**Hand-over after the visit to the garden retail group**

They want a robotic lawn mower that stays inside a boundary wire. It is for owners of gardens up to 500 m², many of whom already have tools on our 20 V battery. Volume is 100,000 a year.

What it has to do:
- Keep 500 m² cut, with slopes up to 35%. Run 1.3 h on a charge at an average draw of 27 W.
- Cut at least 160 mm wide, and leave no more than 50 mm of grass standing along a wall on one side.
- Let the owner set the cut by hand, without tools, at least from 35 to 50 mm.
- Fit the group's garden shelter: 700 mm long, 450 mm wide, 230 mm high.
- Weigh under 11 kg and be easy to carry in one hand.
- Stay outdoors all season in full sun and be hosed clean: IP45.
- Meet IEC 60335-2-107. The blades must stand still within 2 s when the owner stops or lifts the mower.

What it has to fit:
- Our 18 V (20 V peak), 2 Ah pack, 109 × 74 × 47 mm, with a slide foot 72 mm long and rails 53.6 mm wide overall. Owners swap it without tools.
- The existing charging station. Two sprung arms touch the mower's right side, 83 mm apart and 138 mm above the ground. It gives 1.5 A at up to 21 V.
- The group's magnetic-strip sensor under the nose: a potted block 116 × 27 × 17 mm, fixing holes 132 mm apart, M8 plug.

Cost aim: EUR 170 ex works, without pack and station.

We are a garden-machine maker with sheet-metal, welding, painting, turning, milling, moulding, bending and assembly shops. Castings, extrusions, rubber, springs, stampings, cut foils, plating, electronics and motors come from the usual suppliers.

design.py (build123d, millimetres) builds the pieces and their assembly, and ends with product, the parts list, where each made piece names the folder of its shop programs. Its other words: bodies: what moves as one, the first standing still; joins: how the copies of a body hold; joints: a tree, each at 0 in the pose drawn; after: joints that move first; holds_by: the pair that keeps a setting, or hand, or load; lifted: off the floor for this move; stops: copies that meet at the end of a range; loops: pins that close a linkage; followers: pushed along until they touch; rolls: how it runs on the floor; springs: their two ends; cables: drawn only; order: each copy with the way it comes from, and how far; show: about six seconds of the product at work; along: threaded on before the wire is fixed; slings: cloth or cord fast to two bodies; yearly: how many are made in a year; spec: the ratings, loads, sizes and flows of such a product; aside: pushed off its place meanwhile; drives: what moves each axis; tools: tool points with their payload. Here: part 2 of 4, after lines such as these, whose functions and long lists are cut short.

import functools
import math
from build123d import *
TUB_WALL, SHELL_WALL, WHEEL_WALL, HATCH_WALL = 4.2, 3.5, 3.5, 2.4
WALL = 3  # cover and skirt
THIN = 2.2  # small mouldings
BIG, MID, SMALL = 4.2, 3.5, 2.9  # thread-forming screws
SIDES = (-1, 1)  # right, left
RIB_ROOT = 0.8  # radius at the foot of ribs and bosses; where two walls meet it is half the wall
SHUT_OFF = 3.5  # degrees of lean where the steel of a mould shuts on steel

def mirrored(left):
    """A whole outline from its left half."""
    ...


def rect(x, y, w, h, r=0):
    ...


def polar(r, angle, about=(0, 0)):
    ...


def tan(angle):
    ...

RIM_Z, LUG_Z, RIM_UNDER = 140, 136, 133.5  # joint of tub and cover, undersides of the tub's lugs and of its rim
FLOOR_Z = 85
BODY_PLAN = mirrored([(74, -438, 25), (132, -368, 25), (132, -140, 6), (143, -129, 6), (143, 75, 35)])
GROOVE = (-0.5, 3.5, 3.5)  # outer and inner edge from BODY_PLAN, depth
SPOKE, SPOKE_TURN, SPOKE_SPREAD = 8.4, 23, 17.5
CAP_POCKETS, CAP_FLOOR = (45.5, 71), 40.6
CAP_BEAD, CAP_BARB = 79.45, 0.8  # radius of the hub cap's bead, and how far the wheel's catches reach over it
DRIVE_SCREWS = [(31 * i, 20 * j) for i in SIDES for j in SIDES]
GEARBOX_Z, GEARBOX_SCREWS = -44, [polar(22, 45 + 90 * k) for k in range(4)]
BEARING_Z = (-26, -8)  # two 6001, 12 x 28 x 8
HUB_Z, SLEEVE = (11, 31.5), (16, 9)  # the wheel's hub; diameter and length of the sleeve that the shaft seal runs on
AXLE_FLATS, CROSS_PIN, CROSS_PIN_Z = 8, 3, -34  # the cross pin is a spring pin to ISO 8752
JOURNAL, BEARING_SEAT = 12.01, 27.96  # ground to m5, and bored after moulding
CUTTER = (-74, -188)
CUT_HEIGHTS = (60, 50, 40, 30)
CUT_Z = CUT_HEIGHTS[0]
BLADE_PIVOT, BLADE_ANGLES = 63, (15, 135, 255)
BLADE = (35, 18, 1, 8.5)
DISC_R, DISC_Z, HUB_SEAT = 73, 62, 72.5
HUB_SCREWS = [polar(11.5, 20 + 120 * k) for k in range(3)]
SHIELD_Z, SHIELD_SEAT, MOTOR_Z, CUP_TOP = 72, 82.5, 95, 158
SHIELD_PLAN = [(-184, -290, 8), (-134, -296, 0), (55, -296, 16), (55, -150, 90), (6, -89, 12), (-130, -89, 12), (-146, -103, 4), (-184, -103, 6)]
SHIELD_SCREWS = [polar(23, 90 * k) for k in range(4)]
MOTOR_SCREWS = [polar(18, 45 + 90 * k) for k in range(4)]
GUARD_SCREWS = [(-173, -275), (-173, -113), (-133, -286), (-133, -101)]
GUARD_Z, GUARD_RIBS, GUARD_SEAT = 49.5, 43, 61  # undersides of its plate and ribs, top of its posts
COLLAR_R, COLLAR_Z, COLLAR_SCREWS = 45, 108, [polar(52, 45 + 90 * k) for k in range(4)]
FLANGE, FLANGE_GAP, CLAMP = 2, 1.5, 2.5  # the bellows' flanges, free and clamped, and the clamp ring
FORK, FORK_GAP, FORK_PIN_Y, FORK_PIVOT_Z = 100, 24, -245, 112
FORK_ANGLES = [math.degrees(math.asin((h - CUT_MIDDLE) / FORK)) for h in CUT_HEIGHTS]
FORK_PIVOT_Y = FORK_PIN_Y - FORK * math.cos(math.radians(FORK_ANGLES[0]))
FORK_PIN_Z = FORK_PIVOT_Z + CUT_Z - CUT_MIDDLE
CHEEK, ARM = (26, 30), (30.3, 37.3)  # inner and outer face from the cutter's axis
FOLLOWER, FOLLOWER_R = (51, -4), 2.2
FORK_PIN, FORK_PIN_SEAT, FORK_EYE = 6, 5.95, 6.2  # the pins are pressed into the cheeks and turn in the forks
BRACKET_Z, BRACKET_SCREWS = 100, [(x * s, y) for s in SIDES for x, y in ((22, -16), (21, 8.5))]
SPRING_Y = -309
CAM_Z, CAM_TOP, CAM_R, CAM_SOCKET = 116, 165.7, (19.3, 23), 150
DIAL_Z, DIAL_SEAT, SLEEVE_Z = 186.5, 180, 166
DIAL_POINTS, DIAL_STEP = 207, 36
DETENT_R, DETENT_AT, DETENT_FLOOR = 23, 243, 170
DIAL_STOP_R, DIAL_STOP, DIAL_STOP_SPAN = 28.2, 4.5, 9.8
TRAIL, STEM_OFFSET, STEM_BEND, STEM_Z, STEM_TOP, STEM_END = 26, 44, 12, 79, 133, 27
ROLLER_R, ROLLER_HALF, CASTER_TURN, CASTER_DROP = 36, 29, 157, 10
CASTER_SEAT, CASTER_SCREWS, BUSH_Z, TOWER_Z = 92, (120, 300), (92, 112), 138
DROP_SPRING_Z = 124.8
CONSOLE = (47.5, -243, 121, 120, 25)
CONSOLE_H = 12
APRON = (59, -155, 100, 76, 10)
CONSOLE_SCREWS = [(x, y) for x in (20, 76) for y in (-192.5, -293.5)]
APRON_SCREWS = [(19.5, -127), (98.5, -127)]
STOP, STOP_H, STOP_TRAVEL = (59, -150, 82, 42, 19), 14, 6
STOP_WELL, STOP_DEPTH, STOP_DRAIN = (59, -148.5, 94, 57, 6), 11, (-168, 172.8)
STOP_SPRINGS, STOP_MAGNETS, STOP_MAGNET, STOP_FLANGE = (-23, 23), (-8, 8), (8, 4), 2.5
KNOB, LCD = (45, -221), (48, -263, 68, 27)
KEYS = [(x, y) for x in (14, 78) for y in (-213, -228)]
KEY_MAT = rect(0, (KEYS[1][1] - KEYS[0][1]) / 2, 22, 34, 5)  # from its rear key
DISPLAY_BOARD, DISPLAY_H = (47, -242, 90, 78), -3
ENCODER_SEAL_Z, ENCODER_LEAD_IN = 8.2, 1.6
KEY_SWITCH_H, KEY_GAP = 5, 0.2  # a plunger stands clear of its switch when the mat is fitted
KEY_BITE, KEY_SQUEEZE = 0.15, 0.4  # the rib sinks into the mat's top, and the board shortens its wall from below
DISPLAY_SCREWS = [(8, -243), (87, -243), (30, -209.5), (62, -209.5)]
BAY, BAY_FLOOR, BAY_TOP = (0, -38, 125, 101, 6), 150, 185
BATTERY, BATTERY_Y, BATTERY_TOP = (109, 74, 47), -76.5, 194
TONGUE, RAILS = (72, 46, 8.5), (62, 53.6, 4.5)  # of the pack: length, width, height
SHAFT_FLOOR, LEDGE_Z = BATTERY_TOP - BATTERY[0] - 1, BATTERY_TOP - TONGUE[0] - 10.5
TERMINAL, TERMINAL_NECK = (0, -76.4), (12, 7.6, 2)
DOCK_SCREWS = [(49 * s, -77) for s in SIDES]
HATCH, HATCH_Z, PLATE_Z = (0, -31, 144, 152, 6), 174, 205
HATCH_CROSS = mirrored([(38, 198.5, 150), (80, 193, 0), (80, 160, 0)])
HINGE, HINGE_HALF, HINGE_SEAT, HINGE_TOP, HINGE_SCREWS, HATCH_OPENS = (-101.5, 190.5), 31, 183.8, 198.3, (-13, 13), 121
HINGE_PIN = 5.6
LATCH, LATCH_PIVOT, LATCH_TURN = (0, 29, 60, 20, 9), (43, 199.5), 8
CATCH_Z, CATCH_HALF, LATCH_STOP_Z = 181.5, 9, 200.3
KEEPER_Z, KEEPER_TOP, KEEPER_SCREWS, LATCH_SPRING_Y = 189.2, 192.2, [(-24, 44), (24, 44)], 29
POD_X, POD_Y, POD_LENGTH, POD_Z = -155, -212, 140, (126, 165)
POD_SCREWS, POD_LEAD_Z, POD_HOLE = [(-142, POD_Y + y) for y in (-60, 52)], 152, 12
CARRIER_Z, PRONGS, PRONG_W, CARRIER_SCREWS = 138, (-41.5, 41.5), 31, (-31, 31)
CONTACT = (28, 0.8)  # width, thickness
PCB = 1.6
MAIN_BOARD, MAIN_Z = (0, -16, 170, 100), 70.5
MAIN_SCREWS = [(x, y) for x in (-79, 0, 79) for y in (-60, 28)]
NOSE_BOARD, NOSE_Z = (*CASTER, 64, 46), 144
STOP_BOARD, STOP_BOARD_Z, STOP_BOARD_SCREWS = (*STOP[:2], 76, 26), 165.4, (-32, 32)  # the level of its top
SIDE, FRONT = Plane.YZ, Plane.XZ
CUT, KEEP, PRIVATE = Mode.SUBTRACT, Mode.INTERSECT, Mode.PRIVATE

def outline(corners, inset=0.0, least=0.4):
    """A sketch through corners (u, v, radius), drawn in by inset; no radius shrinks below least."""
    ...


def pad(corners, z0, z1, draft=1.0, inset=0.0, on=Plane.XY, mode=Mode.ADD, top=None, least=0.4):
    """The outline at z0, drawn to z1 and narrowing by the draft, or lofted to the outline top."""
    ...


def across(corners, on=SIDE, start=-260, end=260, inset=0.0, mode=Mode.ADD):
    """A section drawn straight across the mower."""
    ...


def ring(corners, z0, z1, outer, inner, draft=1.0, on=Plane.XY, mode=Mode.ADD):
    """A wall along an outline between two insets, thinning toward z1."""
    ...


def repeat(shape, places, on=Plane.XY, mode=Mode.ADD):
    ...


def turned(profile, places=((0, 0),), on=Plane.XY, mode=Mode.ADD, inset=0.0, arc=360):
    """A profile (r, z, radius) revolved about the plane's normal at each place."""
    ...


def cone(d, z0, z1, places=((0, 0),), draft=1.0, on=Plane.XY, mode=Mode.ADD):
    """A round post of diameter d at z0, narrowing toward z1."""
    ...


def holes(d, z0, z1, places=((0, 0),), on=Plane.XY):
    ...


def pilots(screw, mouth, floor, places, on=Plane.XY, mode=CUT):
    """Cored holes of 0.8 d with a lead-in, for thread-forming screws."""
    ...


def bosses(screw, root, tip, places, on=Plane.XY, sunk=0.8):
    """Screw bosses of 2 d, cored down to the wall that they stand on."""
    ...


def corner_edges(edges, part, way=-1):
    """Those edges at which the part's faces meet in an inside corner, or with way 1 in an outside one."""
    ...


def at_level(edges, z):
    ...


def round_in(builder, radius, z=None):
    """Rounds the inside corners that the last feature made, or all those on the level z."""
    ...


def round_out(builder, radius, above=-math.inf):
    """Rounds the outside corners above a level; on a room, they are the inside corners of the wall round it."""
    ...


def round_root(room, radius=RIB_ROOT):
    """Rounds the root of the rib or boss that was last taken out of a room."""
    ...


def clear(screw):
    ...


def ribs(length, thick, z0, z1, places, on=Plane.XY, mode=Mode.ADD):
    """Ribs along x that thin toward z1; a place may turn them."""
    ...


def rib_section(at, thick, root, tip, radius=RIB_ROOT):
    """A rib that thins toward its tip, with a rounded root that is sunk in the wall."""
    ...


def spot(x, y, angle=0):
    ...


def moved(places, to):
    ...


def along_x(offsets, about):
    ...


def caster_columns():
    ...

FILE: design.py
def cap_pocket(half, grown):
    """The field between two spokes that stand half degrees either side of +x."""
    apex = (SPOKE / 2 - grown) / math.sin(math.radians(half))
    with BuildSketch(mode=PRIVATE) as field:
        Circle(CAP_POCKETS[1] + grown)
        Circle(CAP_POCKETS[0] - grown, mode=CUT)
        Polygon((apex, 0), polar(120, -half, (apex, 0)), polar(120, half, (apex, 0)), align=None, mode=KEEP)
        fillet(field.vertices(), 2.5 + grown)
    return field.face()


@functools.cache
def cap_body(t=0.0):
    """A flat cone with six pockets between three pairs of spokes."""
    with BuildPart() as body:
        turned([(0, 30), (81.7, 30), (81.7, 41.6), (73, 42.8, 20), (41, 49.4, 20), (0, 49.6)], inset=t)
        for half, middle in ((SPOKE_SPREAD, 0), (60 - SPOKE_SPREAD, 60)):
            pocket = extrude(Pos(0, 0, CAP_FLOOR + 11 - t) * cap_pocket(half, t + 11 * tan(7)), -11, taper=7, mode=PRIVATE)
            repeat(pocket, [spot(0, 0, middle + 120 * k) for k in range(3)], mode=CUT)
    return body.part


def make_hub_cap():
    neck = CAP_BEAD - CAP_BARB - 0.15
    with BuildPart() as cap:
        add(cap_body())
        add(cap_body(2), mode=CUT)
        holes(170, 29, 38.5)
        turned([(76.6, 41), (80.6, 41), (80.6, 38.5), (neck + 0.05, 38.5), (neck, 34.9), (CAP_BEAD, 34.9), (CAP_BEAD, 32.6), (78.3, 30.5), (76.9, 30.5)])
        turned([(32, 50), (36, 50), (34.6, 48.4), (33.4, 48.4)], mode=CUT)
    return cap.part


# ---------------------------------------------------------------- hatch


@functools.cache
def hatch_body(t=0.0):
    """The hatch's outside, or the room t within it; the inside corners of its wall are rounded."""
    room = t == HATCH_WALL
    tail, plate = (rect(0, 30, 90, 48, 10), HATCH_Z - t, 197 - t, 5, t), (rect(0, -14, 86, 130, 15), 194.5, PLATE_Z - t, 20, t)
    with BuildPart() as body:
        across(HATCH_CROSS, FRONT, -60, 120, t)
        if not t:
            pad(*plate)
            round_in(body, HATCH_WALL / 2)
        pad(rect(*HATCH), HATCH_Z - t, PLATE_Z + 1, 4, t, mode=KEEP)
        for side in SIDES:
            pad(rect(side * 74, -33, 26, 80, 4), 190.5 - t, 200, -25, -t, mode=CUT)
        if room:
            round_out(body, t / 2, HATCH_Z)
        elif not t:
            fillet(corner_edges(body.edges(), body.part), HATCH_WALL / 2)
        for sizes in (tail, plate):
            with BuildPart() as step:
                pad(*sizes)
                if room:
                    round_out(step, t / 2, sizes[1] + 1)
    return body.part


def hatch_cuts():
    """Open downward: the front edge over the deck, and the hinge's notch."""
    return [across([(-135, 165), (-78, 165), (-78, HATCH_Z), (-98, 186), (-135, 186)], mode=PRIVATE), pad(rect(0, -104, 2 * HINGE_HALF + 0.8, 20), 165, 200, 0, mode=PRIVATE)]


def make_hatch():
    y, z = HINGE
    with BuildPart() as inside:
        # the cheeks that carry the pivots run back to the seal's rib
        ribs(15.4, 3, 200, BAY_TOP + 2, [spot(s * (HINGE_HALF + 1.8), y + 3, 90) for s in SIDES])
        ribs(4, 3, PLATE_Z - 1, LATCH_PIVOT[1] + 2.15, [spot(12.5 * s, LATCH_PIVOT[0], 90) for s in SIDES])
        cone(6, KEEPER_TOP, 204, KEEPER_SCREWS, -0.6)
        pilots(SMALL, KEEPER_TOP, 204, KEEPER_SCREWS)
        add(hatch_body(HATCH_WALL / 2), mode=KEEP)
    with BuildPart() as room:
        add(hatch_body(HATCH_WALL))
        ring(rect(*BAY), 204, BAY_TOP + 2, -2.9, 0, 0.6, mode=CUT)
        round_root(room)
    with BuildPart() as hatch:
        add(hatch_body())
        add(room.part, mode=CUT)
        add(inside.part)
        add(hatch_cuts(), mode=CUT)
        pad(rect(*LATCH), PLATE_Z - 4, PLATE_Z + 1, -3, -0.7, mode=CUT)
        for side in SIDES:
            cone(HINGE_PIN, side * (HINGE_HALF + 2), side * (HINGE_HALF - 5), [HINGE], 0, SIDE)
    return hatch.part


def hinge_slots():
    """They go over the hatch's pivots and the saddles on the cover."""
    y, z = HINGE
    r = HINGE_PIN / 2 + 0.1
    foot, crown = (r + (z - level) * tan(SHUT_OFF) for level in (HINGE_SEAT, z + r))
    slot = [(y - foot, HINGE_SEAT), (y + foot, HINGE_SEAT), (y + crown, z + r, r - 0.1), (y - crown, z + r, r - 0.1)]
    return [across(slot, SIDE, side * (HINGE_HALF - 5.4), side * (HINGE_HALF + 1), mode=PRIVATE) for side in SIDES]


def hinge_panel():
    """The sunk field in the block's front."""
    return pad(rect(0, HINGE_SEAT + 6.5, 2 * HINGE_HALF - 13, 9, 1), 6 - HINGE[0], 3.8 - HINGE[0], 3, on=FRONT, mode=PRIVATE)


def make_hinge_block():
    y, z = HINGE
    with BuildPart() as block:
        across([(y - 5, HINGE_SEAT), (y + 6.8, HINGE_SEAT), (y + 6.3, HINGE_TOP, 4), (y - 4, HINGE_TOP, 2)], SIDE, -HINGE_HALF, HINGE_HALF)
        pad(rect(0, y, 2 * HINGE_HALF, 16), HINGE_SEAT, HINGE_TOP + 1, 0.6, mode=KEEP)
        for x, length in ((-22, 12.6), (0, 20.6), (22, 12.6)):
            pad(rect(x, y + 1, length, 7.4, 1), HINGE_SEAT, HINGE_TOP - 2.5, 1, mode=CUT)
        pilots(SMALL, HINGE_SEAT, HINGE_TOP - 2, along_x(HINGE_SCREWS, (0, y + 1)))
        add(hinge_slots(), mode=CUT)
        add(hinge_panel(), mode=CUT)
    return block.part


def make_latch():
    """A rocker: pressing its front swings the hook back from under the cover's catch. The hook bears plumb under the pivot, so a pull can't open it."""
    y, z = LATCH_PIVOT
    front = LATCH[1] - LATCH[3] / 2
    with BuildPart() as hook:
        across([
            (y - 1.2, z), (y + 3.6, z), (y + 3.3, CATCH_Z - 4.5), (y + 1.6, CATCH_Z - 4.5), (y - 1, CATCH_Z - 0.8), (y - 1, CATCH_Z - 0.1),
            (y + 1.3, CATCH_Z - 0.1), (y + 1.4, z - 2.2), (y - 1.1, z - 2.2),
        ])
        pad(rect(0, y, 14.4, 12), z, CATCH_Z - 5, 0.6, mode=KEEP)
    with BuildPart() as latch:
        pad(rect(*LATCH), z, PLATE_Z + 2, 4)
        fillet(latch.faces().sort_by(Axis.Z)[-1].edges(), 1.5)
        pad(rect(*LATCH), z, PLATE_Z, 4, 2, mode=CUT)
        ribs(14, 5.4, z - 1.5, z + 1.5, [(0, y - 2.7)])
        cone(4, -16, 16, [LATCH_PIVOT], 0, SIDE)
        add(hook.part)
        ribs(6, 4, z, PLATE_Z - 2.4, [(15 * s, front - 0.5) for s in SIDES])
        cone(4, PLATE_Z + 0.5, PLATE_Z - 2.5, [(0, LATCH_SPRING_Y)], 5)
    return latch.part


def make_latch_keeper():
    """Carries the latch's pivot, its spring and its stop."""
    y, z = LATCH_PIVOT
    top = KEEPER_TOP
    with BuildPart() as keeper:
        pad(mirrored([(8, 22.7, 2), (8, 33, 0), (28, 36, 3), (28, 48, 3), (8, 48, 0), (8, y - 1.5, 0)]), KEEPER_Z, top)
        ribs(7.2, 3.6, top - 0.5, z + 0.3, [spot(12.5 * s, y, 90) for s in SIDES])
        pad([(y - 2.1, z - 2.1, 2), (y + 2.1, z - 2.1, 2), (y + 2.2, z + 4), (y - 2.2, z + 4)], -20, 20, 0, on=SIDE, mode=CUT)
        cone(3.8, top - 0.5, LATCH_STOP_Z, [(0, LATCH_SPRING_Y)], 3)
        holes(clear(SMALL), KEEPER_Z, top, KEEPER_SCREWS)
    return keeper.part


def make_hatch_seal():
    with BuildPart() as seal:
        ring(rect(*BAY), BAY_TOP - 1, BAY_TOP + 2, -3, 0.2, 0)
    return seal.part


# ---------------------------------------------------------------- console, in the deck's plane


@functools.cache
def console_body(t=0.0):
    with BuildPart() as body:
        pad(rect(*CONSOLE), -t, CONSOLE_H - t * 1.3, 12, t - t * tan(12))
        fillet(body.faces().sort_by(Axis.Z)[-1].edges(), t / 2 or 1.5)
    return body.part


def make_console():
    roof, guide = CONSOLE_H - 1.3 * 2.5, STOP_TRAVEL - STOP_DEPTH + STOP_FLANGE
    gland, lead_in = ENCODER_SEAL_Z - 0.8, CONSOLE_H - 1 - ENCODER_LEAD_IN
    with BuildPart() as console:
        add(console_body())
        pad(rect(*CONSOLE), 0, 1.2, 1, -1.3)
        pad(rect(*CONSOLE), 1.2, 3.6, 42, 1.2 * tan(1) - 1.3)
        pad(rect(*APRON), 0, 1.2)
        pad(rect(*APRON), 1.2, 2.5, 35, 1.2 * tan(1))
        add(console_body(2.5), mode=CUT)
        pad(rect(*CONSOLE), CONSOLE_H, CONSOLE_H - 1, 3, 5.5, mode=CUT)
        round_in(console, 0.3, CONSOLE_H - 1)
        # stop button's guide, sealing rib and bosses
        pad(rect(*STOP), 0.5, guide, 1, -2.6)
        pad(rect(*STOP), guide, 2.5, 0.6, -0.45, mode=CUT)
        ring(rect(*DISPLAY_BOARD, 4), roof + 0.5, 1, -5.2, -3.2)
        bosses(SMALL, 0, -STOP_DEPTH, APRON_SCREWS)
        bosses(SMALL, roof, DISPLAY_H, DISPLAY_SCREWS)
        cone(13.4, roof + 0.5, gland - 1.8, [KNOB])
        round_in(console, RIB_ROOT, roof)
        round_in(console, RIB_ROOT, 0)
        bosses(MID, roof, 0, CONSOLE_SCREWS)
        pad(rect(*LCD, 2), roof - 1, CONSOLE_H, -1, 3, mode=CUT)
        # the O-ring is pushed down over the encoder's bush, through a rounded lead-in of 18 degrees, onto its shoulder, and the foil keeps it there
        turned([(0, gland - 2), (3.7, gland - 2), (3.7, gland), (4.7, gland), (4.73, lead_in, 1), (4.73 + ENCODER_LEAD_IN * tan(18), CONSOLE_H - 1, 0.3), (6, CONSOLE_H - 1), (6, CONSOLE_H), (0, CONSOLE_H)], [KNOB], mode=CUT)
        # room for the key mats to flex, and a rib that seals on each
        repeat(pad(KEY_MAT, roof, roof + 0.5, 1, 2.5, mode=PRIVATE), KEYS[::2], mode=CUT)
        for x, y in KEYS[::2]:
            ring([(u + x, v + y, r) for u, v, r in KEY_MAT], roof + 0.2, roof - KEY_BITE, 0.5, 1.9, 15)
        repeat(pad(rect(0, 0, 13.6, 10.6, 2.8), roof - 1, CONSOLE_H, 0, mode=PRIVATE), KEYS, mode=CUT)
    return console.part


def make_console_foil():
    with BuildPart() as foil:
        pad(rect(*CONSOLE), 0, 1, 0, 5.9)
        pad(rect(*LCD, 3), 0, 1, 0, -0.1, mode=CUT)
        holes(9, 0, 1, [KNOB])
        repeat(pad(rect(0, 0, 13.6, 10.6, 2.8), 0, 1, 0, mode=PRIVATE), KEYS, mode=CUT)
    return foil.part


def make_window():
    with BuildPart() as window:
        pad(rect(0, 0, *LCD[2:], 3), 0, 1, 0)
    return window.part


def make_console_seal():
    with BuildPart() as seal:
        ring(rect(*DISPLAY_BOARD, 4), 0, 1.5, -5.8, -2.6, 0)
    return seal.part


def make_keypad():
    """Two keys on a mat, whose wall is squeezed between the console's rib and the board; each key has a plunger over its switch."""
    keys = [(0, y - KEYS[0][1]) for _, y in KEYS[:2]]
    roof, foot = CONSOLE_H - 1.3 * 2.5, DISPLAY_H - KEY_SQUEEZE
    with BuildPart() as keypad:
        pad(KEY_MAT, roof, foot)
        pad(KEY_MAT, foot, roof - 1, 1, 2.3, mode=CUT)
        repeat(pad(rect(0, 0, 13, 10, 2.5), roof, CONSOLE_H + 0.5, mode=PRIVATE), keys)
        cone(5, roof - 1, DISPLAY_H + KEY_SWITCH_H + KEY_GAP, keys, 3)
    return keypad.part


def d_shaft(d, flat, z0, z1, draft=0.0, mode=Mode.ADD):
    """A round with one flat toward +x; flat is measured across."""
    with BuildSketch(Plane.XY.offset(z0), mode=PRIVATE) as section:
        Circle(d / 2)
        with Locations((flat, 0)):
            Rectangle(d, d, mode=CUT)
    extrude(section.sketch, z1 - z0, dir=(0, 0, 1), taper=draft, mode=mode)


def make_knob():
    low, top = CONSOLE_H + 1.5, CONSOLE_H + 11
    with BuildPart() as knob:
        turned([(0, low), (19, low), (18.8, top - 2.8), (15.5, top), (12.8, top), (12.4, top - 0.5), (0, top - 0.5)])
        repeat(pad(rect(18.9, 0, 1.2, 1), low, top - 3.2, mode=PRIVATE), [spot(0, 0, 6 * k) for k in range(60)])
        turned([(4.9, low), (17, low), (16.8, top - 3.6), (15, top - 2.3), (5.1, top - 2.3)], mode=CUT)
        d_shaft(6.18, 4.68, low, top - 2.5, 0.55, CUT)  # 6 mm encoder shaft with a flat
        # three crush ribs, 0.2 tight on the diameter, go on with about 70 N
        repeat(pad(rect(0.5, 0, 1, 0.6), top - 2.5, low + 3, 0.3, mode=PRIVATE), [spot(*polar(r, angle), angle) for r, angle in ((1.4, 0), (2.9, 120), (2.9, 240))])
    return knob.part


def make_stop_button():
    """It rocks in its short guide and can't wedge. Both channels trip at 1.5; whichever edge is pressed home, each magnet has come down 2.4 or more."""
    low, (r, high) = STOP_TRAVEL - STOP_DEPTH, (STOP_MAGNET[0] / 2, STOP_MAGNET[1])
    shape = rect(0, 0, *STOP[2:])
    with BuildPart() as button:
        pad(shape, low, STOP_H, 0.6, -0.1)
        chamfer(button.faces().sort_by(Axis.Z)[-1].edges(), 3)
        pad(shape, low, low + STOP_FLANGE, 1, -2)
        round_in(button, 0.3, low + STOP_FLANGE)
        pad(shape, low, STOP_H - 2.5, 0.6, 2.3, mode=CUT)
        chamfer([e for e in button.edges() if abs(e.center().Z - STOP_H + 2.5) < 0.01], 1.8)
        turned([(r + 0.09, low), (r + 1.7, low), (r + 1.9, STOP_H - 2), (r - 0.6, STOP_H - 2), (r - 0.4, low + high), (r + 0.04, low + high)], along_x(STOP_MAGNETS, (0, 0)))
        round_in(button, 0.5, STOP_H - 2.5)
        turned([(2.2, STOP_H - 2), (4, STOP_H - 2), (3.7, STOP_H - 8), (2.4, STOP_H - 8)], along_x(STOP_SPRINGS, (0, 0)))
    return button.part


# ---------------------------------------------------------------- height dial, its pointer toward +x

HANDLE_Z = DIAL_Z + 9.5


def make_dial():
    under = DIAL_Z - 2.5
    with BuildPart() as dial:
        cone(63.2, under, DIAL_Z)
        pad(rect(0, 0, 53, 16, 5), DIAL_Z - 1, HANDLE_Z, 6)
        fillet(dial.edges(Select.NEW), 1.5)
        for x in (-15.5, 15.5):
            pad(rect(x, 0, 18, 12, 3), under, HANDLE_Z - 3, 6, mode=CUT)
        round_in(dial, 1.2, HANDLE_Z - 3)
        pad(rect(0, 0, 46.4, 10.9, 3.2), HANDLE_Z, HANDLE_Z - 1, 1, mode=CUT)
        pad(rect(-22.7, 0, 2, 3.6, 0.5), HANDLE_Z, HANDLE_Z - 1.5, 1, mode=CUT)  # room for the vestige of the insert's gate
        # stem, screw well, key pocket, stop peg and four detent dimples
        turned([(0, CAM_SOCKET), (5.7, CAM_SOCKET), (6.1, CAM_SOCKET + 0.6), (6.55, under), (6.2, under + 1), (0, under + 1)])
        cone(8.2, HANDLE_Z, CAM_SOCKET + 6.5, draft=0.6, mode=CUT)
        pad(rect(0, 0, 8, 6, 1.5), CAM_SOCKET, CAM_SOCKET + 4, 1, -0.1, mode=CUT)
        holes(clear(MID), CAM_SOCKET, HANDLE_Z)
        ribs(DIAL_STOP, DIAL_STOP, under + 0.1, DIAL_SEAT + 0.6, [(DIAL_STOP_R, 0)])
        with Locations(*[(*polar(DETENT_R, DETENT_AT - DIAL_POINTS + k * DIAL_STEP), under - 1.7) for k in range(len(CUT_HEIGHTS))]):
            Sphere(2.55, mode=CUT)
    return dial.part


def make_dial_insert():
    with BuildPart() as insert:
        pad(rect(0, 0, 46, 10.5, 3), HANDLE_Z - 1, HANDLE_Z + 1.6, 3)
        fillet(insert.faces().sort_by(Axis.Z)[-1].edges(), 1)
        turned([(2.6, HANDLE_Z), (4.14, HANDLE_Z), (4.08, HANDLE_Z - 6), (3.7, HANDLE_Z - 6.6), (2.8, HANDLE_Z - 6.6)])
        pad([(21, 0), (16, 2.6), (16, -2.6)], HANDLE_Z + 1.6, HANDLE_Z + 1.2, 10, mode=CUT)
    return insert.part


def make_scale_ring():
    with BuildPart() as scale:
        turned([(32, DIAL_Z), (40, DIAL_Z), (40.5, DIAL_Z - 1.5), (33.4, DIAL_Z - 1.5), (33.3, DIAL_Z - 4.5), (32.1, DIAL_Z - 4.5)])
        repeat(pad(rect(36, 0, 5.5, 1.6), DIAL_Z, DIAL_Z - 0.4, 10, mode=PRIVATE), [spot(0, 0, DIAL_POINTS - k * DIAL_STEP) for k in range(len(CUT_HEIGHTS))], mode=CUT)
    return scale.part

# ---------------------------------------------------------------- charging pod; carrier with x forward, y up, z outward; contacts with y outward


@functools.cache
def pod_body(t=0.0):
    low, top = POD_Z
    front, rear = POD_Y - POD_LENGTH / 2, POD_Y + POD_LENGTH / 2
    with BuildPart() as body:
        pad([(POD_X, front, 7), (-120, front, 0), (-120, rear, 0), (POD_X, rear, 3)], low - t, top + 5, 1.5, t - t * tan(1.5))
        across([(front - 5, low - 9), (rear + 8, low - 9), (rear + 8, top - 24), (rear - 9, top, 4), (front + 8, top, 8), (front - 5, top - 7)], inset=t, mode=KEEP)
        across([(POD_X - 5, low - 9), (-110, low - 9), (-110, top), (POD_X + 3, top, 4), (POD_X - 5, top - 7)], FRONT, 100, 300, t, KEEP)
    return body.part


def pod_cuts():
    """Where the pod meets the cover's wall and clears the tub's rim; then its screw holes and the contacts' windows."""
    with BuildPart() as pins:
        face = SIDE.offset(POD_X)
        cone(clear(SMALL), -2, 5, [(POD_Y + u, CARRIER_Z) for u in CARRIER_SCREWS], 0, face)
        repeat(pad(rect(0, 0, 13, 10, 2), -2, 5, 0, mode=PRIVATE), [(POD_Y + u, CARRIER_Z) for u in PRONGS], face)
    step, wall, rim = RIM_Z + 0.6, -131.5, -135.3
    edge = lambda x, start, z: (x + (z - start) * tan(SHUT_OFF), z)  # the open side leans, so that its mould shuts off there
    return across([edge(rim, step, 110), (rim, step), edge(wall, POD_Z[1], step), (wall, POD_Z[1]), (-100, POD_Z[1]), (-100, 110)], FRONT, 100, 320, mode=PRIVATE), pins.part


def make_charging_pod():
    with BuildPart() as pod:
        add(pod_body())
        add(pod_body(THIN), mode=CUT)
        bosses(BIG, POD_Z[1] - THIN, RIM_Z, POD_SCREWS)
        add(list(pod_cuts()), mode=CUT)
    return pod.part


@functools.cache
def carrier_body(t=0.0):
    with BuildPart() as body:
        pad(rect(0, 0, 120, 22, 9), -t, 4 - t, 8, t)
        repeat(pad(rect(0, 0, 36, 20.6, 8), 1, 12.5 - t, 7, t, mode=PRIVATE), along_x(PRONGS, (0, 0)))
        repeat(pad(rect(0, -0.5, 33, 13, 4.5), 8, 22 - 2 * t, 5, t, mode=PRIVATE), along_x(PRONGS, (0, 0)))
    return body.part


def make_contact_carrier():
    wing = [(-17.5, 5, 0), (17.5, 5, 0), (17, PRONG_W - 4, 0), (13, PRONG_W, 2), (-17.1, PRONG_W, 2)]
    with BuildPart() as wings:
        repeat(pad(wing, -4, 0, 0, on=FRONT, mode=PRIVATE), along_x(PRONGS, (0, 0)))
        pad(rect(0, CONTACT[1] / 2 + 1.5, 140, 2.9), 5, PRONG_W, 0.6, mode=KEEP)
    with BuildPart() as carrier:
        add(carrier_body())
        add(wings.part)
        add(carrier_body(2), mode=CUT)
        bosses(SMALL, 18, 0, along_x(CARRIER_SCREWS, (0, 0)))
        # the slot is as thin as its steel allows, and two crush ribs press the contact up under the wing
        half = CONTACT[1] / 2 - 0.04
        crush = [(x + dx, y) for x in (-3.5, 3.5) for dx, y in ((-0.7, -0.8), (0, -half), (0.7, -0.8))]
        repeat(pad([(-5.96, half), (-5.96, -0.8), *crush, (5.96, -0.8), (5.96, half)], 17, 22, 0, mode=PRIVATE), along_x(PRONGS, (0, 0)), mode=CUT)
    return carrier.part


CONTACT_BEND, CONTACT_LIP, CONTACT_EYE = PRONG_W - 1.2, 4.6, (0, 7.5)
CONTACT_FLAT = [(3.15, 3, 0.8), (3.15, 12, 0.8), (5.4, 14, 0.8), (6.4, 17.9, 0), (6, 17.9, 0), (6, 22, 0), (CONTACT[0] / 2, 22, 0.8)]


def make_contact():
    """A tail with a 6.3 x 0.8 tab to IEC 61210 and two barbs, a plate, and a lip that the station's arm rides on."""
    width, thick = CONTACT
    bend = CONTACT_BEND
    with BuildPart() as contact:
        pad(mirrored([*CONTACT_FLAT, (width / 2, bend - 1, 0)]), 0, thick, 0)
        across([(bend - 1, 0), (bend + thick, 0, thick), (bend + thick, -CONTACT_LIP), (bend + 2 * thick, -CONTACT_LIP), (bend + 2 * thick, thick, 2 * thick), (bend - 1, thick)], SIDE, -width / 2, width / 2)
        holes(2, 0, thick, [CONTACT_EYE])
    return contact.part


# ---------------------------------------------------------------- battery dock

DOCK_Z, DOCK_LOW, DOCK_TOP = BAY_FLOOR + 3, LEDGE_Z + 10.2, BATTERY_TOP - 0.5
DOCK_FACE, DOCK_WINDOW = BATTERY_Y - 0.2, (0, BATTERY_TOP - 8.1, 22, 6.2)


def make_battery_dock():
    """A channel whose lips run in the pack's grooves, with a window for the pack's latch, on two ears."""
    side, lip = RAILS[1] / 2 + 0.2, BATTERY_Y + RAILS[2] + 0.2
    back, edge, tip = DOCK_FACE - 3.2, BATTERY_Y + TONGUE[2] - 0.2, TONGUE[1] / 2 + 0.4
    channel = mirrored([(side + 3.2, back, 1), (side + 3.2, edge, 1), (tip, edge, 0.6), (tip, lip, 0.6), (side, lip, 0), (side, DOCK_FACE, 0)])
    with BuildPart() as dock:
        for end in (DOCK_LOW, DOCK_TOP):
            pad(channel, BAY_FLOOR, end, 0.55)
        for s in SIDES:
            pad(rect(s * (side + 14.5), -76, 26, 11, 2), BAY_FLOOR, DOCK_Z)
        pad(rect(*DOCK_WINDOW), -DOCK_FACE - 1, -back + 1, 0, on=FRONT, mode=CUT)
        holes(clear(SMALL), BAY_FLOOR, DOCK_Z, DOCK_SCREWS)
    return dock.part


# ---------------------------------------------------------------- wheel drive


def make_drive_housing(stock=0.0):
    """The mould leaves stock on the bearing seats, half as much at their mouths for its draft."""
    (inner, outer), seat, mouth = BEARING_Z, BEARING_SEAT / 2 - stock, BEARING_SEAT / 2 - stock / 2
    with BuildPart() as housing:
        pad(rect(0, 0, 74, 52, 6), 0, 3.5)
        cone(63, 0, 3.5)
        turned([(22.8, 1), (26, 1), (26, -2), (25.4, GEARBOX_Z + 0.4), (25, GEARBOX_Z), (23.4, GEARBOX_Z)])
        turned([(0, 7), (17.5, 7), (17.7, 0), (16.8, 0), (16.5, inner), (0, inner)])
        boss = [(-3.1, -3.1, 3), (2.3, -3.1), (2.3, 3.1), (-3.1, 3.1, 3)]  # runs square into the sleeve
        repeat(pad(boss, GEARBOX_Z, 1, -0.7, mode=PRIVATE), [spot(x, y, math.degrees(math.atan2(y, x))) for x, y in GEARBOX_SCREWS])
        ribs(9, 2, 1, inner + 4, [spot(*polar(20, 90 * k), 90 * k) for k in range(4)])
        # seats for a 16 x 30 x 7 lip seal and two 6001 bearings
        turned([(0, 7), (15.5, 7), (14.98, 6), (14.9, 0), (mouth, 0), (seat, outer), (12.6, outer), (12.75, inner + 8), (seat, inner + 8), (mouth, inner + 0.6), (14.4, inner), (0, inner)], mode=CUT)
        pilots(SMALL, GEARBOX_Z, GEARBOX_Z + 18, GEARBOX_SCREWS)
        cone(3.4, 3.5, GEARBOX_Z + 20.5, GEARBOX_SCREWS, 0.6, mode=CUT)
        holes(clear(MID), 0, 3.5, DRIVE_SCREWS)
        # through these the cross pin is driven while the axle lies on an anvil
        pad(rect(0, 0, 12, 60), GEARBOX_Z, CROSS_PIN_Z + 5, 2, mode=CUT)
    return housing.part


AXLE_COLLAR, AXLE_SHOULDER, AXLE_NECK, AXLE_END, AXLE_BORE = GEARBOX_Z + 2.5, SLEEVE[1] - 0.5, HUB_Z[1] - 1, 44, 16


def make_axle():
    """The wheel's nut clamps hub, washer, sleeve, both inner rings and their spacer against the collar."""
    inner = BEARING_Z[0]
    with BuildPart() as axle:
        turned([
            (0, AXLE_END), (3, AXLE_END), (4, AXLE_END - 1), (4, AXLE_NECK + 2.5), (3.1, AXLE_NECK + 2.5), (3.1, AXLE_NECK), (4.5, AXLE_NECK), (5, AXLE_NECK - 0.5),
            (5, AXLE_SHOULDER), (5.6, AXLE_SHOULDER), (JOURNAL / 2, AXLE_SHOULDER - 1), (JOURNAL / 2, inner), (7.5, inner), (8, inner - 0.5), (8, AXLE_COLLAR), (4.4, AXLE_COLLAR),
            (4, AXLE_COLLAR + 0.4), (4, AXLE_COLLAR + AXLE_BORE), (0, AXLE_COLLAR + AXLE_BORE + 2.3),
        ])
        repeat(pad(rect(0, 0, 4, 12), HUB_Z[0], AXLE_NECK, 0, mode=PRIVATE), [((AXLE_FLATS / 2 + 2) * s, 0) for s in SIDES], mode=CUT)
        holes(CROSS_PIN, -9, 9, [(0, CROSS_PIN_Z)], SIDE)
    return axle.part


# ---------------------------------------------------------------- cutter, about its axis

CUP_FLOOR = MOTOR_Z - WALL


def pin_holes(places, d):
    """Through a cheek or an arm on either side."""
    with BuildPart() as pins:
        for side in SIDES:
            cone(d, side * (CHEEK[0] - 2), side * (ARM[1] + 6), places, 0, SIDE)
    return pins.part


def cup_pins():
    return pin_holes([(FORK_PIN_Y - CUTTER[1], FORK_PIN_Z + up) for up in (0, FORK_GAP)], FORK_PIN_SEAT)


def make_motor_cup():
    reach, cheeks = FORK_PIN_Y - CUTTER[1], [sum(CHEEK) / 2 * s for s in SIDES]
    (inner, outer), plate = CHEEK, CUP_TOP - WALL
    with BuildPart() as cup:
        turned([(0, CUP_TOP), (29.6, CUP_TOP), (28.8, SHIELD_SEAT + FLANGE_GAP), (26.4, SHIELD_SEAT + FLANGE_GAP), (26.2, CUP_FLOOR, 1.3), (11.4, CUP_FLOOR, 1.3), (11.3, CUP_FLOOR - 4), (0, CUP_FLOOR - 4)])
        pad(rect(0, (reach + 5) / 2, 56, -reach - 5), CUP_TOP, plate)
        round_in(cup, WALL / 2, plate)
        across(mirrored([(inner + 0.2, plate, WALL / 2), (inner + 0.35, CUP_TOP - 13, 0), (outer - 0.35, CUP_TOP - 13, 0), (outer - 0.2, CUP_TOP, 0)]), FRONT, 3, -reach - 5)
        ribs(16, 4, CUP_TOP, FORK_PIN_Z - 6.5, [spot(x, reach, 90) for x in cheeks])
        bosses(MID, CUP_FLOOR, SHIELD_SEAT, SHIELD_SCREWS)
        turned([(0, CUP_TOP), (27.2, CUP_TOP), (26.4, MOTOR_Z, 1.3), (0, MOTOR_Z)], mode=CUT)
        holes(17.96, CUP_FLOOR - 4, MOTOR_Z)  # motor's pilot and 10 x 18 x 5 lip seal
        holes(4.4, CUP_FLOOR, MOTOR_Z, MOTOR_SCREWS)
        add(cup_pins(), mode=CUT)
    return cup.part


def bracket_pins():
    return pin_holes([(0, FORK_PIVOT_Z + up) for up in (0, FORK_GAP)], FORK_PIN_SEAT)


def make_fork_bracket():
    """A channel with two gussets, on a foot."""
    foot, top = BRACKET_Z + WALL, FORK_PIVOT_Z + FORK_GAP + 7
    (inner, outer), front = CHEEK, -9.8
    channel = mirrored([(12.7, front, RIB_ROOT), (12.7, -19, 1), (15.3, -19, 1), (15.3, front, RIB_ROOT), (outer, front, 3), (outer, 8, 1), (inner, 8, 1), (inner, front + WALL, WALL / 2)])
    with BuildPart() as bracket:
        pad(rect(0, -4, 2 * outer + 4, 35, 3), BRACKET_Z, foot)
        pad(channel, BRACKET_Z + 1, top, 0.6)
        round_in(bracket, 1.2, foot)
        across([(-22, foot + 2), (-19.5, foot + 2), (front - 1, top), (-22, top)], mode=CUT)
        holes(clear(MID), BRACKET_Z, foot, BRACKET_SCREWS)
        add(bracket_pins(), mode=CUT)
    return bracket.part


def fork_eyes(pulled):
    """The deck's weight pulls the upper fork and pushes the lower. Each eye is set off by its play, so that the loaded forks are equally long and the disc lies level."""
    off = (FORK_EYE - FORK_PIN) / 2 * (1 if pulled else -1)
    return [(off, 0), (FORK - off, 0)]


def fork(pulled):
    """Two arms and a plate between them, from the fixed pins along +y."""
    arms = [spot(sum(ARM) / 2 * s, FORK / 2, 90) for s in SIDES]
    for way in SIDES:
        ribs(FORK - 8, 3.4, 0, 5.5 * way, arms)
    pad(rect(0, 29, sum(ARM), 30), -1.5, 1.5, 0)
    ribs(sum(ARM), 2.4, 1, 5, [(0, 15.6), (0, 42.4)])
    for side in SIDES:
        cone(12, side * ARM[0], side * ARM[1], [(0, 0), (FORK, 0)], 0, SIDE)
    add(pin_holes(fork_eyes(pulled), FORK_EYE), mode=CUT)


def make_upper_fork():
    reach, drop = FOLLOWER
    with BuildPart() as upper:
        fork(pulled=True)
        turned([(0, 6), (FOLLOWER_R - 0.05, 6), (FOLLOWER_R + 0.05, 0), (FOLLOWER_R, drop - FOLLOWER_R, FOLLOWER_R - 0.3), (0, drop - FOLLOWER_R)], [(0, reach)])
        ribs(11, 4, -1, 5.6, [spot(0, reach - 6, 90)])
    return upper.part


def make_lower_fork():
    with BuildPart() as lower:
        fork(pulled=False)
        turned([(2.2, -1), (4.2, -1), (3.7, -5.5), (2.6, -5.5)], [(0, (SPRING_Y - FORK_PIVOT_Y) / math.cos(math.radians(FORK_ANGLES[0])) - 0.5)])
    return lower.part


def cam_height(angle):
    """Where the follower's tip stands at this angle of the forks."""
    a = math.radians(angle)
    return FORK_PIVOT_Z + FORK_GAP + FOLLOWER[0] * math.sin(a) + FOLLOWER[1] * math.cos(a) - FOLLOWER_R - 0.02


def make_height_cam():
    """A ramp with four lands, on which the upper fork rests."""
    first, land = 270 - DIAL_POINTS, 5
    heights = [cam_height(a) for a in FORK_ANGLES]
    stations = [(first - 20, heights[0])]
    for k, (high, low) in enumerate(zip(heights, heights[1:])):
        stations += [(first + k * DIAL_STEP + land + (DIAL_STEP - 2 * land) * j / 3, high + (low - high) * j / 3) for j in range(4)]
    stations.append((first + 3 * DIAL_STEP + 20, heights[-1]))
    with BuildPart() as ramp:
        turned([(CAM_R[0], CAM_Z + 1), (CAM_R[1], CAM_Z + 1), (CAM_R[1] - 0.3, CAM_SOCKET), (CAM_R[0] + 0.3, CAM_SOCKET)], [spot(0, 0, first - 12)], arc=3 * DIAL_STEP + 24)
        loft([spot(0, 0, a) * Plane.XZ.location * outline([(14, z), (28, z), (28, CAM_TOP), (14, CAM_TOP)]) for a, z in stations], ruled=True, mode=CUT)
    with BuildPart() as cam:
        turned([
            (6.45, CAM_Z), (CAM_R[1] + 0.4, CAM_Z), (CAM_R[1] + 0.35, CAM_Z + 2.5), (9.4, CAM_Z + 2.5), (8.9, CAM_TOP), (6.9, CAM_TOP), (6.45, CAM_TOP - 1), (6.25, CAM_SOCKET), (0, CAM_SOCKET),
            (0, CAM_SOCKET - 11), (3.3, CAM_SOCKET - 11), (3.4, CAM_SOCKET - 2.5), (5.9, CAM_SOCKET - 2.5), (6.2, CAM_Z + 0.5),
        ])
        add(ramp.part)
        pad(rect(0, 0, 8, 6, 1.5), CAM_SOCKET, CAM_SOCKET + 4)
        pilots(MID, CAM_SOCKET + 4, CAM_SOCKET - 9, [(0, 0)])
    return cam.part


BELLOWS_R, BELLOWS_FOLDS, BELLOWS_WALL = (33, 42.5), 8, 1.1


def bellows_folds(shift):
    """The U-shaped folds from the top down, shift outward of the wall's middle."""
    top, pitch, corners = COLLAR_Z + BELLOWS_WALL / 2, (COLLAR_Z - SHIELD_SEAT) / BELLOWS_FOLDS, []
    for k in range(BELLOWS_FOLDS):
        r, tighter = BELLOWS_R[k % 2] + shift, shift * (-1) ** k
        corners += [(r, top - k * pitch - tighter, 1.5 - tighter), (r, top - (k + 1) * pitch + tighter, 1.5 - tighter)]
    return corners


def make_bellows():
    """Closes the tub round the motor cup, and stretches 30 under about 4 N."""
    with BuildPart() as bellows:
        turned([
            (43, COLLAR_Z + BELLOWS_WALL), (44, COLLAR_Z + FLANGE), (48.4, COLLAR_Z + FLANGE), (48.4, COLLAR_Z), *bellows_folds(BELLOWS_WALL / 2),
            (26.8, SHIELD_SEAT), (26.8, SHIELD_SEAT + FLANGE), (30.5, SHIELD_SEAT + FLANGE), (31.5, SHIELD_SEAT + BELLOWS_WALL), *bellows_folds(-BELLOWS_WALL / 2)[::-1],
        ])
    return bellows.part


CLAMP_BORE = 86
CLAMP_PLAN = [(*polar(r, 90 * k + angle), radius) for k in range(4) for angle, r, radius in ((0, 50.5, 35), (30, 50.5, 6), (45, 59, 5), (60, 50.5, 6))]


def make_clamp_ring():
    """Steel, so that it bows less than 0.1 between its screws."""
    with BuildPart() as clamp:
        pad(CLAMP_PLAN, 0, CLAMP, 0)
        holes(CLAMP_BORE, 0, CLAMP)
        holes(clear(SMALL), 0, CLAMP, COLLAR_SCREWS)
    return clamp.part


def make_shield():
    top, plan = SHIELD_Z + 2.5, [(x - CUTTER[0], y - CUTTER[1], r) for x, y, r in SHIELD_PLAN]
    guard = moved(GUARD_SCREWS, (-CUTTER[0], -CUTTER[1]))
    with BuildPart() as room:
        pad(plan, SHIELD_Z - 9, SHIELD_Z + 1, 1, 2.4)
        across([(-120, SHIELD_Z), (90, SHIELD_Z, 60), (119, SHIELD_Z - 1.5, 60), (135, SHIELD_Z - 1.5), (135, 50), (-120, 50)], FRONT, mode=KEEP)
        fillet([e for e in corner_edges(room.edges(), room.part, 1) if e.center().Z > SHIELD_Z - 2], 1.25)
    with BuildPart() as shield:
        pad(plan, top, SHIELD_Z - 8, -1)
        add(room.part, mode=CUT)
        across([(-120, SHIELD_Z), (-52, SHIELD_Z, 1.25), (-51.8, 50), (-120, 50)], FRONT, mode=CUT)
        turned([(0, SHIELD_SEAT), (33, SHIELD_SEAT), (42, top - 0.5), (0, top - 0.5)])
        round_in(shield, 2.5, top)
        # six ribs, and one from the middle to each of the guard's four bosses
        spokes = [(88, a) for a in (0, 45, 90, 180, 270, 315)] + [(math.hypot(x, y), math.degrees(math.atan2(y, x))) for x, y in guard]
        add([pad(rect(0, 0, reach - 32, 2.2, 1), top - 1, FLOOR_Z - 4, 0.6, on=Plane(spot(*polar(reach / 2 + 16, angle), angle)), mode=PRIVATE) for reach, angle in spokes])
        round_in(shield, RIB_ROOT)
        turned([(0, SHIELD_SEAT + 1), (18.5, SHIELD_SEAT + 1), (18.5, SHIELD_SEAT - 2.5), (32, SHIELD_SEAT - 2.5, 1.25), (40.5, SHIELD_Z), (0, SHIELD_Z)], mode=CUT)
        holes(clear(MID), SHIELD_Z, SHIELD_SEAT, SHIELD_SCREWS)
        bosses(BIG, SHIELD_Z, GUARD_SEAT, guard)
        fillet([e for e in corner_edges(at_level(shield.edges(), SHIELD_Z), shield.part) if e.geom_type == GeomType.CIRCLE], 1.25)
        holes(3, SHIELD_Z - 2, top, [(123, y) for y in range(-88, -9, 17)] + [polar(84, a, (39, -12)) for a in range(8, 50, 13)])
    return shield.part


def make_side_guard():
    """Slotted, under the blades' outer reach; its inner bar is a channel that hangs on a post at each end."""
    top = GUARD_Z + WALL
    plan = [
        (-184, -290, 3), (-166, -304, 3), (-165, -188, 2), (-158, -188, 2), (-157, -285, 3), (-146, -299, 2), (-143.5, -280, 0), (-143.5, -214, 2), (-137, -214, 2), (-137, -272, 0), (-141, -279, 4),
        (-141, -292, 4), (-126, -301, 1), (-124, -92, 5), (-141, -92, 5), (-141, -138, 2), (-147, -138, 2), (-148, -103, 2), (-158, -103, 2), (-159, -138, 2), (-165, -138, 2), (-166, -103, 2), (-184, -103, 3),
    ]
    with BuildPart() as guard:
        pad(plan, GUARD_Z, top, 0)
        with BuildPart():
            pad(rect(-182.4, -196, 10, 180), top - 1, SHIELD_Z, 0.6)
            across(rib_section(-182.4, 2.6, top, SHIELD_Z - 0.5, WALL / 2), FRONT, 100, 300, mode=KEEP)
        for x, front, rear in ((-178, -266, -122), (-153.5, -284, -107), (-134.6, -279, -108), (-127.4, -279, -108)):
            with BuildPart():
                across(rib_section(x, 2.8, GUARD_Z, GUARD_RIBS), FRONT, -rear, -front)
                across([(front, GUARD_Z + 1), (rear, GUARD_Z + 1), (rear - 3, GUARD_RIBS), (front + 9, GUARD_RIBS)], mode=KEEP)
        for y, start in ((-146, -178), (-206, -153.5)):
            across(rib_section(y, 2.6, GUARD_Z, GUARD_RIBS + 1, 0.6), SIDE, start, -127.4)
        turned([(0, top - 1), (8.2, top - 1), (8.2, top), (7.15, top, RIB_ROOT), (7, GUARD_SEAT), (0, GUARD_SEAT)], GUARD_SCREWS)
        pad(plan, GUARD_RIBS - 1, SHIELD_Z, 0, mode=KEEP)
        cone(10, GUARD_Z, GUARD_SEAT - 2.5, GUARD_SCREWS, 1, mode=CUT)
        holes(clear(BIG), GUARD_Z, GUARD_SEAT, GUARD_SCREWS)
        pad(rect(-143, -176, 8, 44, 2.5), GUARD_Z, top, 0, mode=CUT)
    return guard.part


BLADE_SEAT = CUT_Z + BLADE[2] + 0.3


def make_disc():
    pivots = [polar(BLADE_PIVOT, a) for a in BLADE_ANGLES]
    with BuildPart() as lands:
        turned([(47, DISC_Z + 0.5), (DISC_R - 0.2, DISC_Z + 0.5), (DISC_R - 0.8, CUT_Z + 0.2), (51, CUT_Z + 0.2)])
        holes(60, CUT_Z, DISC_Z + 1, pivots)
    with BuildPart() as disc:
        turned([(6.05, HUB_SEAT - 2.5), (21, HUB_SEAT - 2.5, 4), (46, DISC_Z, 4), (DISC_R, DISC_Z), (DISC_R - 0.05, DISC_Z + 2.4), (46.5, DISC_Z + 2.4, 4), (21.5, HUB_SEAT, 4), (6.05, HUB_SEAT)])
        add(lands.part)
        turned([(0, BLADE_SEAT), (4.8, BLADE_SEAT), (5, DISC_Z + 1), (4.8, BLADE_SEAT + 9.2), (0, BLADE_SEAT + 9.2)], pivots)
        holes(5, BLADE_SEAT, BLADE_SEAT + 7.5, pivots)  # M4 heat-set inserts
        repeat(pad(rect(0, 0, 8, 5, 1.5), DISC_Z, DISC_Z + 1, 5, mode=PRIVATE), [spot(0, 0, a) * Pos(BLADE_PIVOT, 10.5 * s) for a in BLADE_ANGLES for s in SIDES], mode=CUT)
        holes(4.4, DISC_Z, HUB_SEAT, HUB_SCREWS)
        holes(2.5, DISC_Z, HUB_SEAT, [polar(15, 80 + 120 * k) for k in range(3)])
    return disc.part


HUB_LOW, HUB_FLANGE, HUB_TOP, HUB_R, HUB_SET_Z, HUB_SET_AT = HUB_SEAT - 4, HUB_SEAT + 7, HUB_SEAT + 13, 17, HUB_SEAT + 3.5, 80
SHAFT_END = HUB_LOW + 0.5


def make_disc_hub():
    with BuildPart() as hub:
        turned([(4, HUB_LOW), (5.5, HUB_LOW), (6, HUB_LOW + 0.5), (6, HUB_SEAT), (HUB_R - 0.5, HUB_SEAT), (HUB_R, HUB_SEAT + 0.5), (HUB_R, HUB_FLANGE), (8, HUB_FLANGE), (8, HUB_TOP - 0.5), (7.5, HUB_TOP), (4.3, HUB_TOP), (4, HUB_TOP - 0.3)])
        holes(4, HUB_SEAT, HUB_FLANGE, HUB_SCREWS)  # M4
        holes(4, 0, HUB_R, [(0, HUB_SET_Z)], SIDE.rotated((0, 0, HUB_SET_AT)))  # M4
    return hub.part


BLADE_BEVEL, BLADE_HOLE = 20, 6.2


def make_blade():
    """Both long edges cut, so that it works in either direction."""
    length, width, thick, pivot = BLADE
    back = width / 2 - thick / tan(BLADE_BEVEL)
    with BuildPart() as blade:
        across([(-width / 2, 0), (width / 2, 0), (back, thick), (-back, thick)], SIDE, -pivot, length - pivot)
        holes(BLADE_HOLE, 0, thick)
    return blade.part


# ---------------------------------------------------------------- caster, about its swivel, trailing toward +y

STEM_PATH = [(0, 0, STEM_TOP), (0, 0, STEM_Z), (STEM_OFFSET, TRAIL, STEM_Z), (STEM_OFFSET, TRAIL, ROLLER_R), (-STEM_END, TRAIL, ROLLER_R)]
ROLLER_HUB, ROLLER_PLAY = 20, 0.75  # half the hub's length, and the room at each end for it to swell in the wet


def make_caster_stem():
    with BuildPart() as stem:
        with BuildLine() as path:
            FilletPolyline(*STEM_PATH, radius=STEM_BEND)
        with BuildSketch(Plane.XY.offset(STEM_TOP)):
            Circle(4)
        sweep(path=path.line)
        chamfer([e for f in stem.faces().filter_by(GeomType.PLANE) for e in f.edges()], 0.5)
    return stem.part


STEM_RETAINER_Z, BUSH_SEAT = BUSH_Z[1] + CASTER_DROP, 11.92
BUSH_BORE = 8.2  # the plated stem still drops freely once the bush is pressed in


def make_caster_housing(stock=0.0):
    """An 8.2 x 12 x 20 bush stands on its lip, in a seat that is bored after moulding."""
    low, top, seat = CASTER_SEAT - 2.5, BUSH_Z[1], BUSH_SEAT / 2
    with BuildPart() as housing:
        turned([(5, low), (26.45, low), (26.5, CASTER_SEAT), (9.1, CASTER_SEAT), (8.8, top), (6.4, top), (seat - stock, top - 0.6 - stock), (seat - 2 * stock, BUSH_Z[0]), (5, BUSH_Z[0])])
        holes(clear(MID), low, CASTER_SEAT, [polar(20, a) for a in CASTER_SCREWS])
    return housing.part


def make_magnet_cap():
    """Thrust pad, lift magnet and seat of the drop spring on the stem's top."""
    low = STEM_RETAINER_Z + 0.8
    with BuildPart() as cap:
        turned([(4.5, low), (8, low), (7.95, DROP_SPRING_Z), (6.45, DROP_SPRING_Z), (6.2, TOWER_Z), (2.95, TOWER_Z), (2.95, TOWER_Z - 3.3), (0, TOWER_Z - 3.3), (0, STEM_TOP), (3.9, STEM_TOP), (3.98, low + 1.4)])
    return cap.part


def make_roller_half():
    inner = ROLLER_R - 2.6
    with BuildPart() as rib:
        # three of these reach into the other half and centre it for welding
        across([(30.5, -2), (inner - 0.4, -2), (inner - 0.1, 0), (inner + 1, 0), (inner, 14), (30, 20.5)], FRONT, -1, 1)
        ribs(10, 1.8, 21, -2, [(inner, 0)], mode=KEEP)
    with BuildPart() as half:
        repeat(rib.part, [spot(0, 0, angle) for angle in (-60, 0, 60)])
        turned([
            (4.15, 0), (6.4, 0), (6.7, ROLLER_HUB - 2.6), (12.4, ROLLER_HUB - 2.6), (12.8, ROLLER_HALF - 2.6), (inner - 0.6, ROLLER_HALF - 2.6, 19), (inner, 0),
            (ROLLER_R, 0), (ROLLER_R - 0.6, ROLLER_HALF, 21.6), (10.4, ROLLER_HALF, 1), (10, ROLLER_HUB), (4.35, ROLLER_HUB),
        ])
    return half.part


# ---------------------------------------------------------------- boards and springs


def board(size, screws, lugs=()):
    """A bare board about its middle."""
    with BuildPart() as pcb:
        pad(rect(0, 0, *size[2:], 3), 0, PCB, 0)
        holes(3.2, 0, PCB, moved(screws, (-size[0], -size[1])))
        if lugs:
            holes(2.6, 0, PCB, moved(lugs, (-size[0], -size[1])))
    return pcb.part


def make_main_board():
    return board(MAIN_BOARD, MAIN_SCREWS)


def make_display_board():
    return board(DISPLAY_BOARD, DISPLAY_SCREWS, [(KNOB[0] + 0.2, KNOB[1] + 5.6 * s) for s in SIDES])


def make_nose_board():
    return board(NOSE_BOARD, caster_columns())


def make_stop_board():
    return board(STOP_BOARD, along_x(STOP_BOARD_SCREWS, STOP))


SPRINGS = {  # wire, outer diameter, active coils, free and fitted length
    "balance": (0.9, 12, 9, 32, 25.6),
    "stop": (0.7, 10, 8, 32, STOP_H + STOP_DEPTH - 2.5),
    "latch": (0.6, 6, 8, 18, PLATE_Z - KEEPER_TOP),
    "detent": (0.5, 4.6, 8, 15, 10.5),
    "drop": (0.9, 15.2, 5, 32, TOWER_Z - DROP_SPRING_Z),  # 7 N on the ground and 3.5 N dropped, against the 1.3 N that the caster weighs
}


def tube(bore, outer, length):
    with BuildPart() as part:
        turned([(bore / 2, 0), (outer / 2, 0), (outer / 2, length), (bore / 2, length)])
    return part.part


def spring(name):
    wire, outer, _, _, fitted = SPRINGS[name]
    return tube(outer - 2 * wire, outer, fitted)


def make_balance_spring():
    return spring("balance")


def make_stop_spring():
    return spring("stop")


def make_latch_spring():
    return spring("latch")


def make_drop_spring():
    return spring("drop")


def make_detent_spring():
    return spring("detent")


# ---------------------------------------------------------------- bought parts


def round_part(*profile):
    with BuildPart() as part:
        turned(profile)
    return part.part


@functools.cache
def pan_screw(d, length, tapping=True):
    head, high = (1.9 * d, 0.83 * d) if tapping else (2 * d, 0.775 * d)
    tip = [(0.1 * d, -length), (d / 2, 0.8 * d - length)] if tapping else [(0.39 * d, -length), (d / 2, 0.12 * d - length)]
    with BuildPart() as screw:
        turned([(0, -length), *tip, (d / 2, 0), (head / 2, 0), (head / 2, 0.58 * high), (0.325 * head, high), (0, high)])
        repeat(pad(rect(0, 0, 0.5 * head, 0.2 * d), high, 0.35 * high, 0, mode=PRIVATE), [spot(0, 0, 0), spot(0, 0, 90)], mode=CUT)
    return screw.part


def hexagon(flats):
    return [polar(flats / math.sqrt(3), 60 * k) for k in range(6)]


def nut(d, flats, high, collar=0.0):
    with BuildPart() as part:
        pad(hexagon(flats), 0, high, 0)
        if collar:
            cone(0.94 * flats, high, high + collar, draft=20)
        holes(d, 0, high + collar)
    return part.part


def set_screw(length):
    with BuildPart() as screw:
        turned([(0, 0), (2, 0), (2, 0.5 - length), (1.55, -length), (0, -length)])
        pad(hexagon(2), 0, -1.5, 0, mode=CUT)
    return screw.part


def gasket():
    """Sponge strip in the rim's groove. The cover squeezes it from 3.5 to 2.5 with 0.3 N a mm, which is 60 N on the lug with the longest spans."""
    with BuildPart() as strip:
        ring(BODY_PLAN, RIM_Z - GROOVE[2], RIM_Z, 0, 3, 0)
    return strip.part


def o_ring(bore, cord):
    with BuildPart() as part:
        Torus((bore + cord) / 2, cord / 2)
    return part.part


def ball(d):
    with BuildPart() as part:
        Sphere(d / 2)
    return part.part


def lip_seal(bore, outer, high):
    return round_part((bore / 2, 0.5), (bore / 2 + 1.4, 0.5), (bore / 2 + 1.8, high - 1.5), (outer / 2 - 1.2, high - 1.5), (outer / 2 - 1.2, 0), (outer / 2, 0), (outer / 2, high), (bore / 2 + 0.8, high), (bore / 2, 1.5))


def e_clip():
    with BuildPart() as clip:
        turned([(2.5, 0), (5.5, 0), (5.5, 0.7), (2.5, 0.7)])
        pad(rect(5, 0, 10, 4.1), 0, 0.7, 0, mode=CUT)
    return clip.part


FORK_GRIP = 2 * ARM[1] + 0.4


def clevis_pin():
    grip = FORK_GRIP
    return round_part((0, -1.5), (4.5, -1.5), (4.5, 0), (3, 0), (3, grip), (2.5, grip), (2.5, grip + 0.75), (3, grip + 0.75), (3, grip + 2), (2.5, grip + 2.5), (0, grip + 2.5))


def grommet(wall, bore, places):
    """It is drawn 0.5 into the wall, and its bores are a tenth under their leads."""
    half, r = wall / 2, POD_HOLE / 2
    with BuildPart() as part:
        turned([(0, -half - 1.4), (r + 1.7, -half - 1.4), (r + 1.7, -half), (r + 0.5, -half), (r + 0.5, half), (r + 1, half), (r - 0.1, half + 1.4), (0, half + 1.4)])
        holes(bore, -wall, wall, places)
    return part.part


def gearmotor_case():
    with BuildPart() as case:
        turned([(4.05, 1.5), (18.6, 1.5), (18.6, 0), (25.5, 0), (25.5, -3), (18, -3), (18, -44), (17, -44), (17, -46), (18, -46), (18, -90, 1.5), (6, -90), (6, -92), (0, -92), (0, -10), (4.05, -10)])
        holes(3.2, -3, 0, GEARBOX_SCREWS)
    return case.part


def gearmotor_shaft():
    with BuildPart() as part:
        cone(8, -10, 18, draft=0)
        holes(CROSS_PIN, -5, 5, [(0, CROSS_PIN_Z - GEARBOX_Z)], SIDE)
    return part.part


def blade_motor_shaft():
    """10 across, stepped to 8, with a flat at 7 and an M4 thread in its end; the end screw draws the hub against the step."""
    with BuildPart() as part:
        d_shaft(8, 7, SHAFT_END, HUB_FLANGE)
        cone(8, HUB_FLANGE, HUB_TOP, draft=0)
        cone(10, HUB_TOP, MOTOR_Z + 10, draft=0)
        holes(4, SHAFT_END, SHAFT_END + 10)
    return part.part


def blade_motor_case():
    with BuildPart() as case:
        turned([(5.05, -2), (8.95, -2), (8.95, 0), (26, 0, 1), (26, 56, 2), (9, 56), (9, 58), (0, 58), (0, 10), (5.05, 10)])
        holes(4, 0, 8, MOTOR_SCREWS)
    return case.part


def battery():
    """Along x from its button's end, z from the face of its slide; two unbroken rails, and the barb of the latch that the button draws back."""
    length, width, high = BATTERY
    end, nose = -length / 2, TONGUE[0] - length / 2
    with BuildPart() as pack:
        pad(rect(0, 0, length, width, 8), TONGUE[2], high, 0)
        fillet(pack.faces().sort_by(Axis.Z)[-1].edges(), 5)
        pad(rect((end + nose) / 2, 0, *TONGUE[:2], 2), 0, TONGUE[2], 0)
        pad(rect(nose - RAILS[0] / 2, 0, *RAILS[:2], 1.5), 0, RAILS[2], 0)
        across([(end + 5, 0), (end + 5, -1.3), (end + 6.4, -1.3), (end + 10.5, 0)], FRONT, -10, 10)
        pad(rect(end + 1, 0, 4, 30, 1), 14, 30, 0, mode=CUT)
        repeat(pad(rect(nose - 5, 0, 12, 1.1), 0, 7.5, 0, mode=PRIVATE), [(0, y) for y in (-10, 0, 10)], mode=CUT)
    return pack.part


def terminal_block():
    """Stands on its ledge, blades up; its lead's plug passes the hole that its neck closes."""
    w, d, r = TERMINAL_NECK
    with BuildPart() as block:
        pad(rect(0, 1.5, 30, 12, 1), 0, 10, 0)
        repeat(pad(rect(0, 4, 1, 5.4), 10, 18.5, 0, mode=PRIVATE), [(x, 0) for x in (-10, 0, 10)])
        pad(rect(0, 0, w + 0.1, d + 0.1, r), -4.5, 0, 0)
    return block.part


def panel_socket():
    """An M8 socket on a flange with an O-ring's groove; z points out of the wall."""
    return round_part((0, -10), (4.6, -10), (5, -9.6), (5, 1.15), (7.1, 1.15), (7.1, 0), (8.2, 0), (8.2, 3.5), (5.5, 3.5), (5.5, 9), (4, 9), (4, 4), (0, 4))
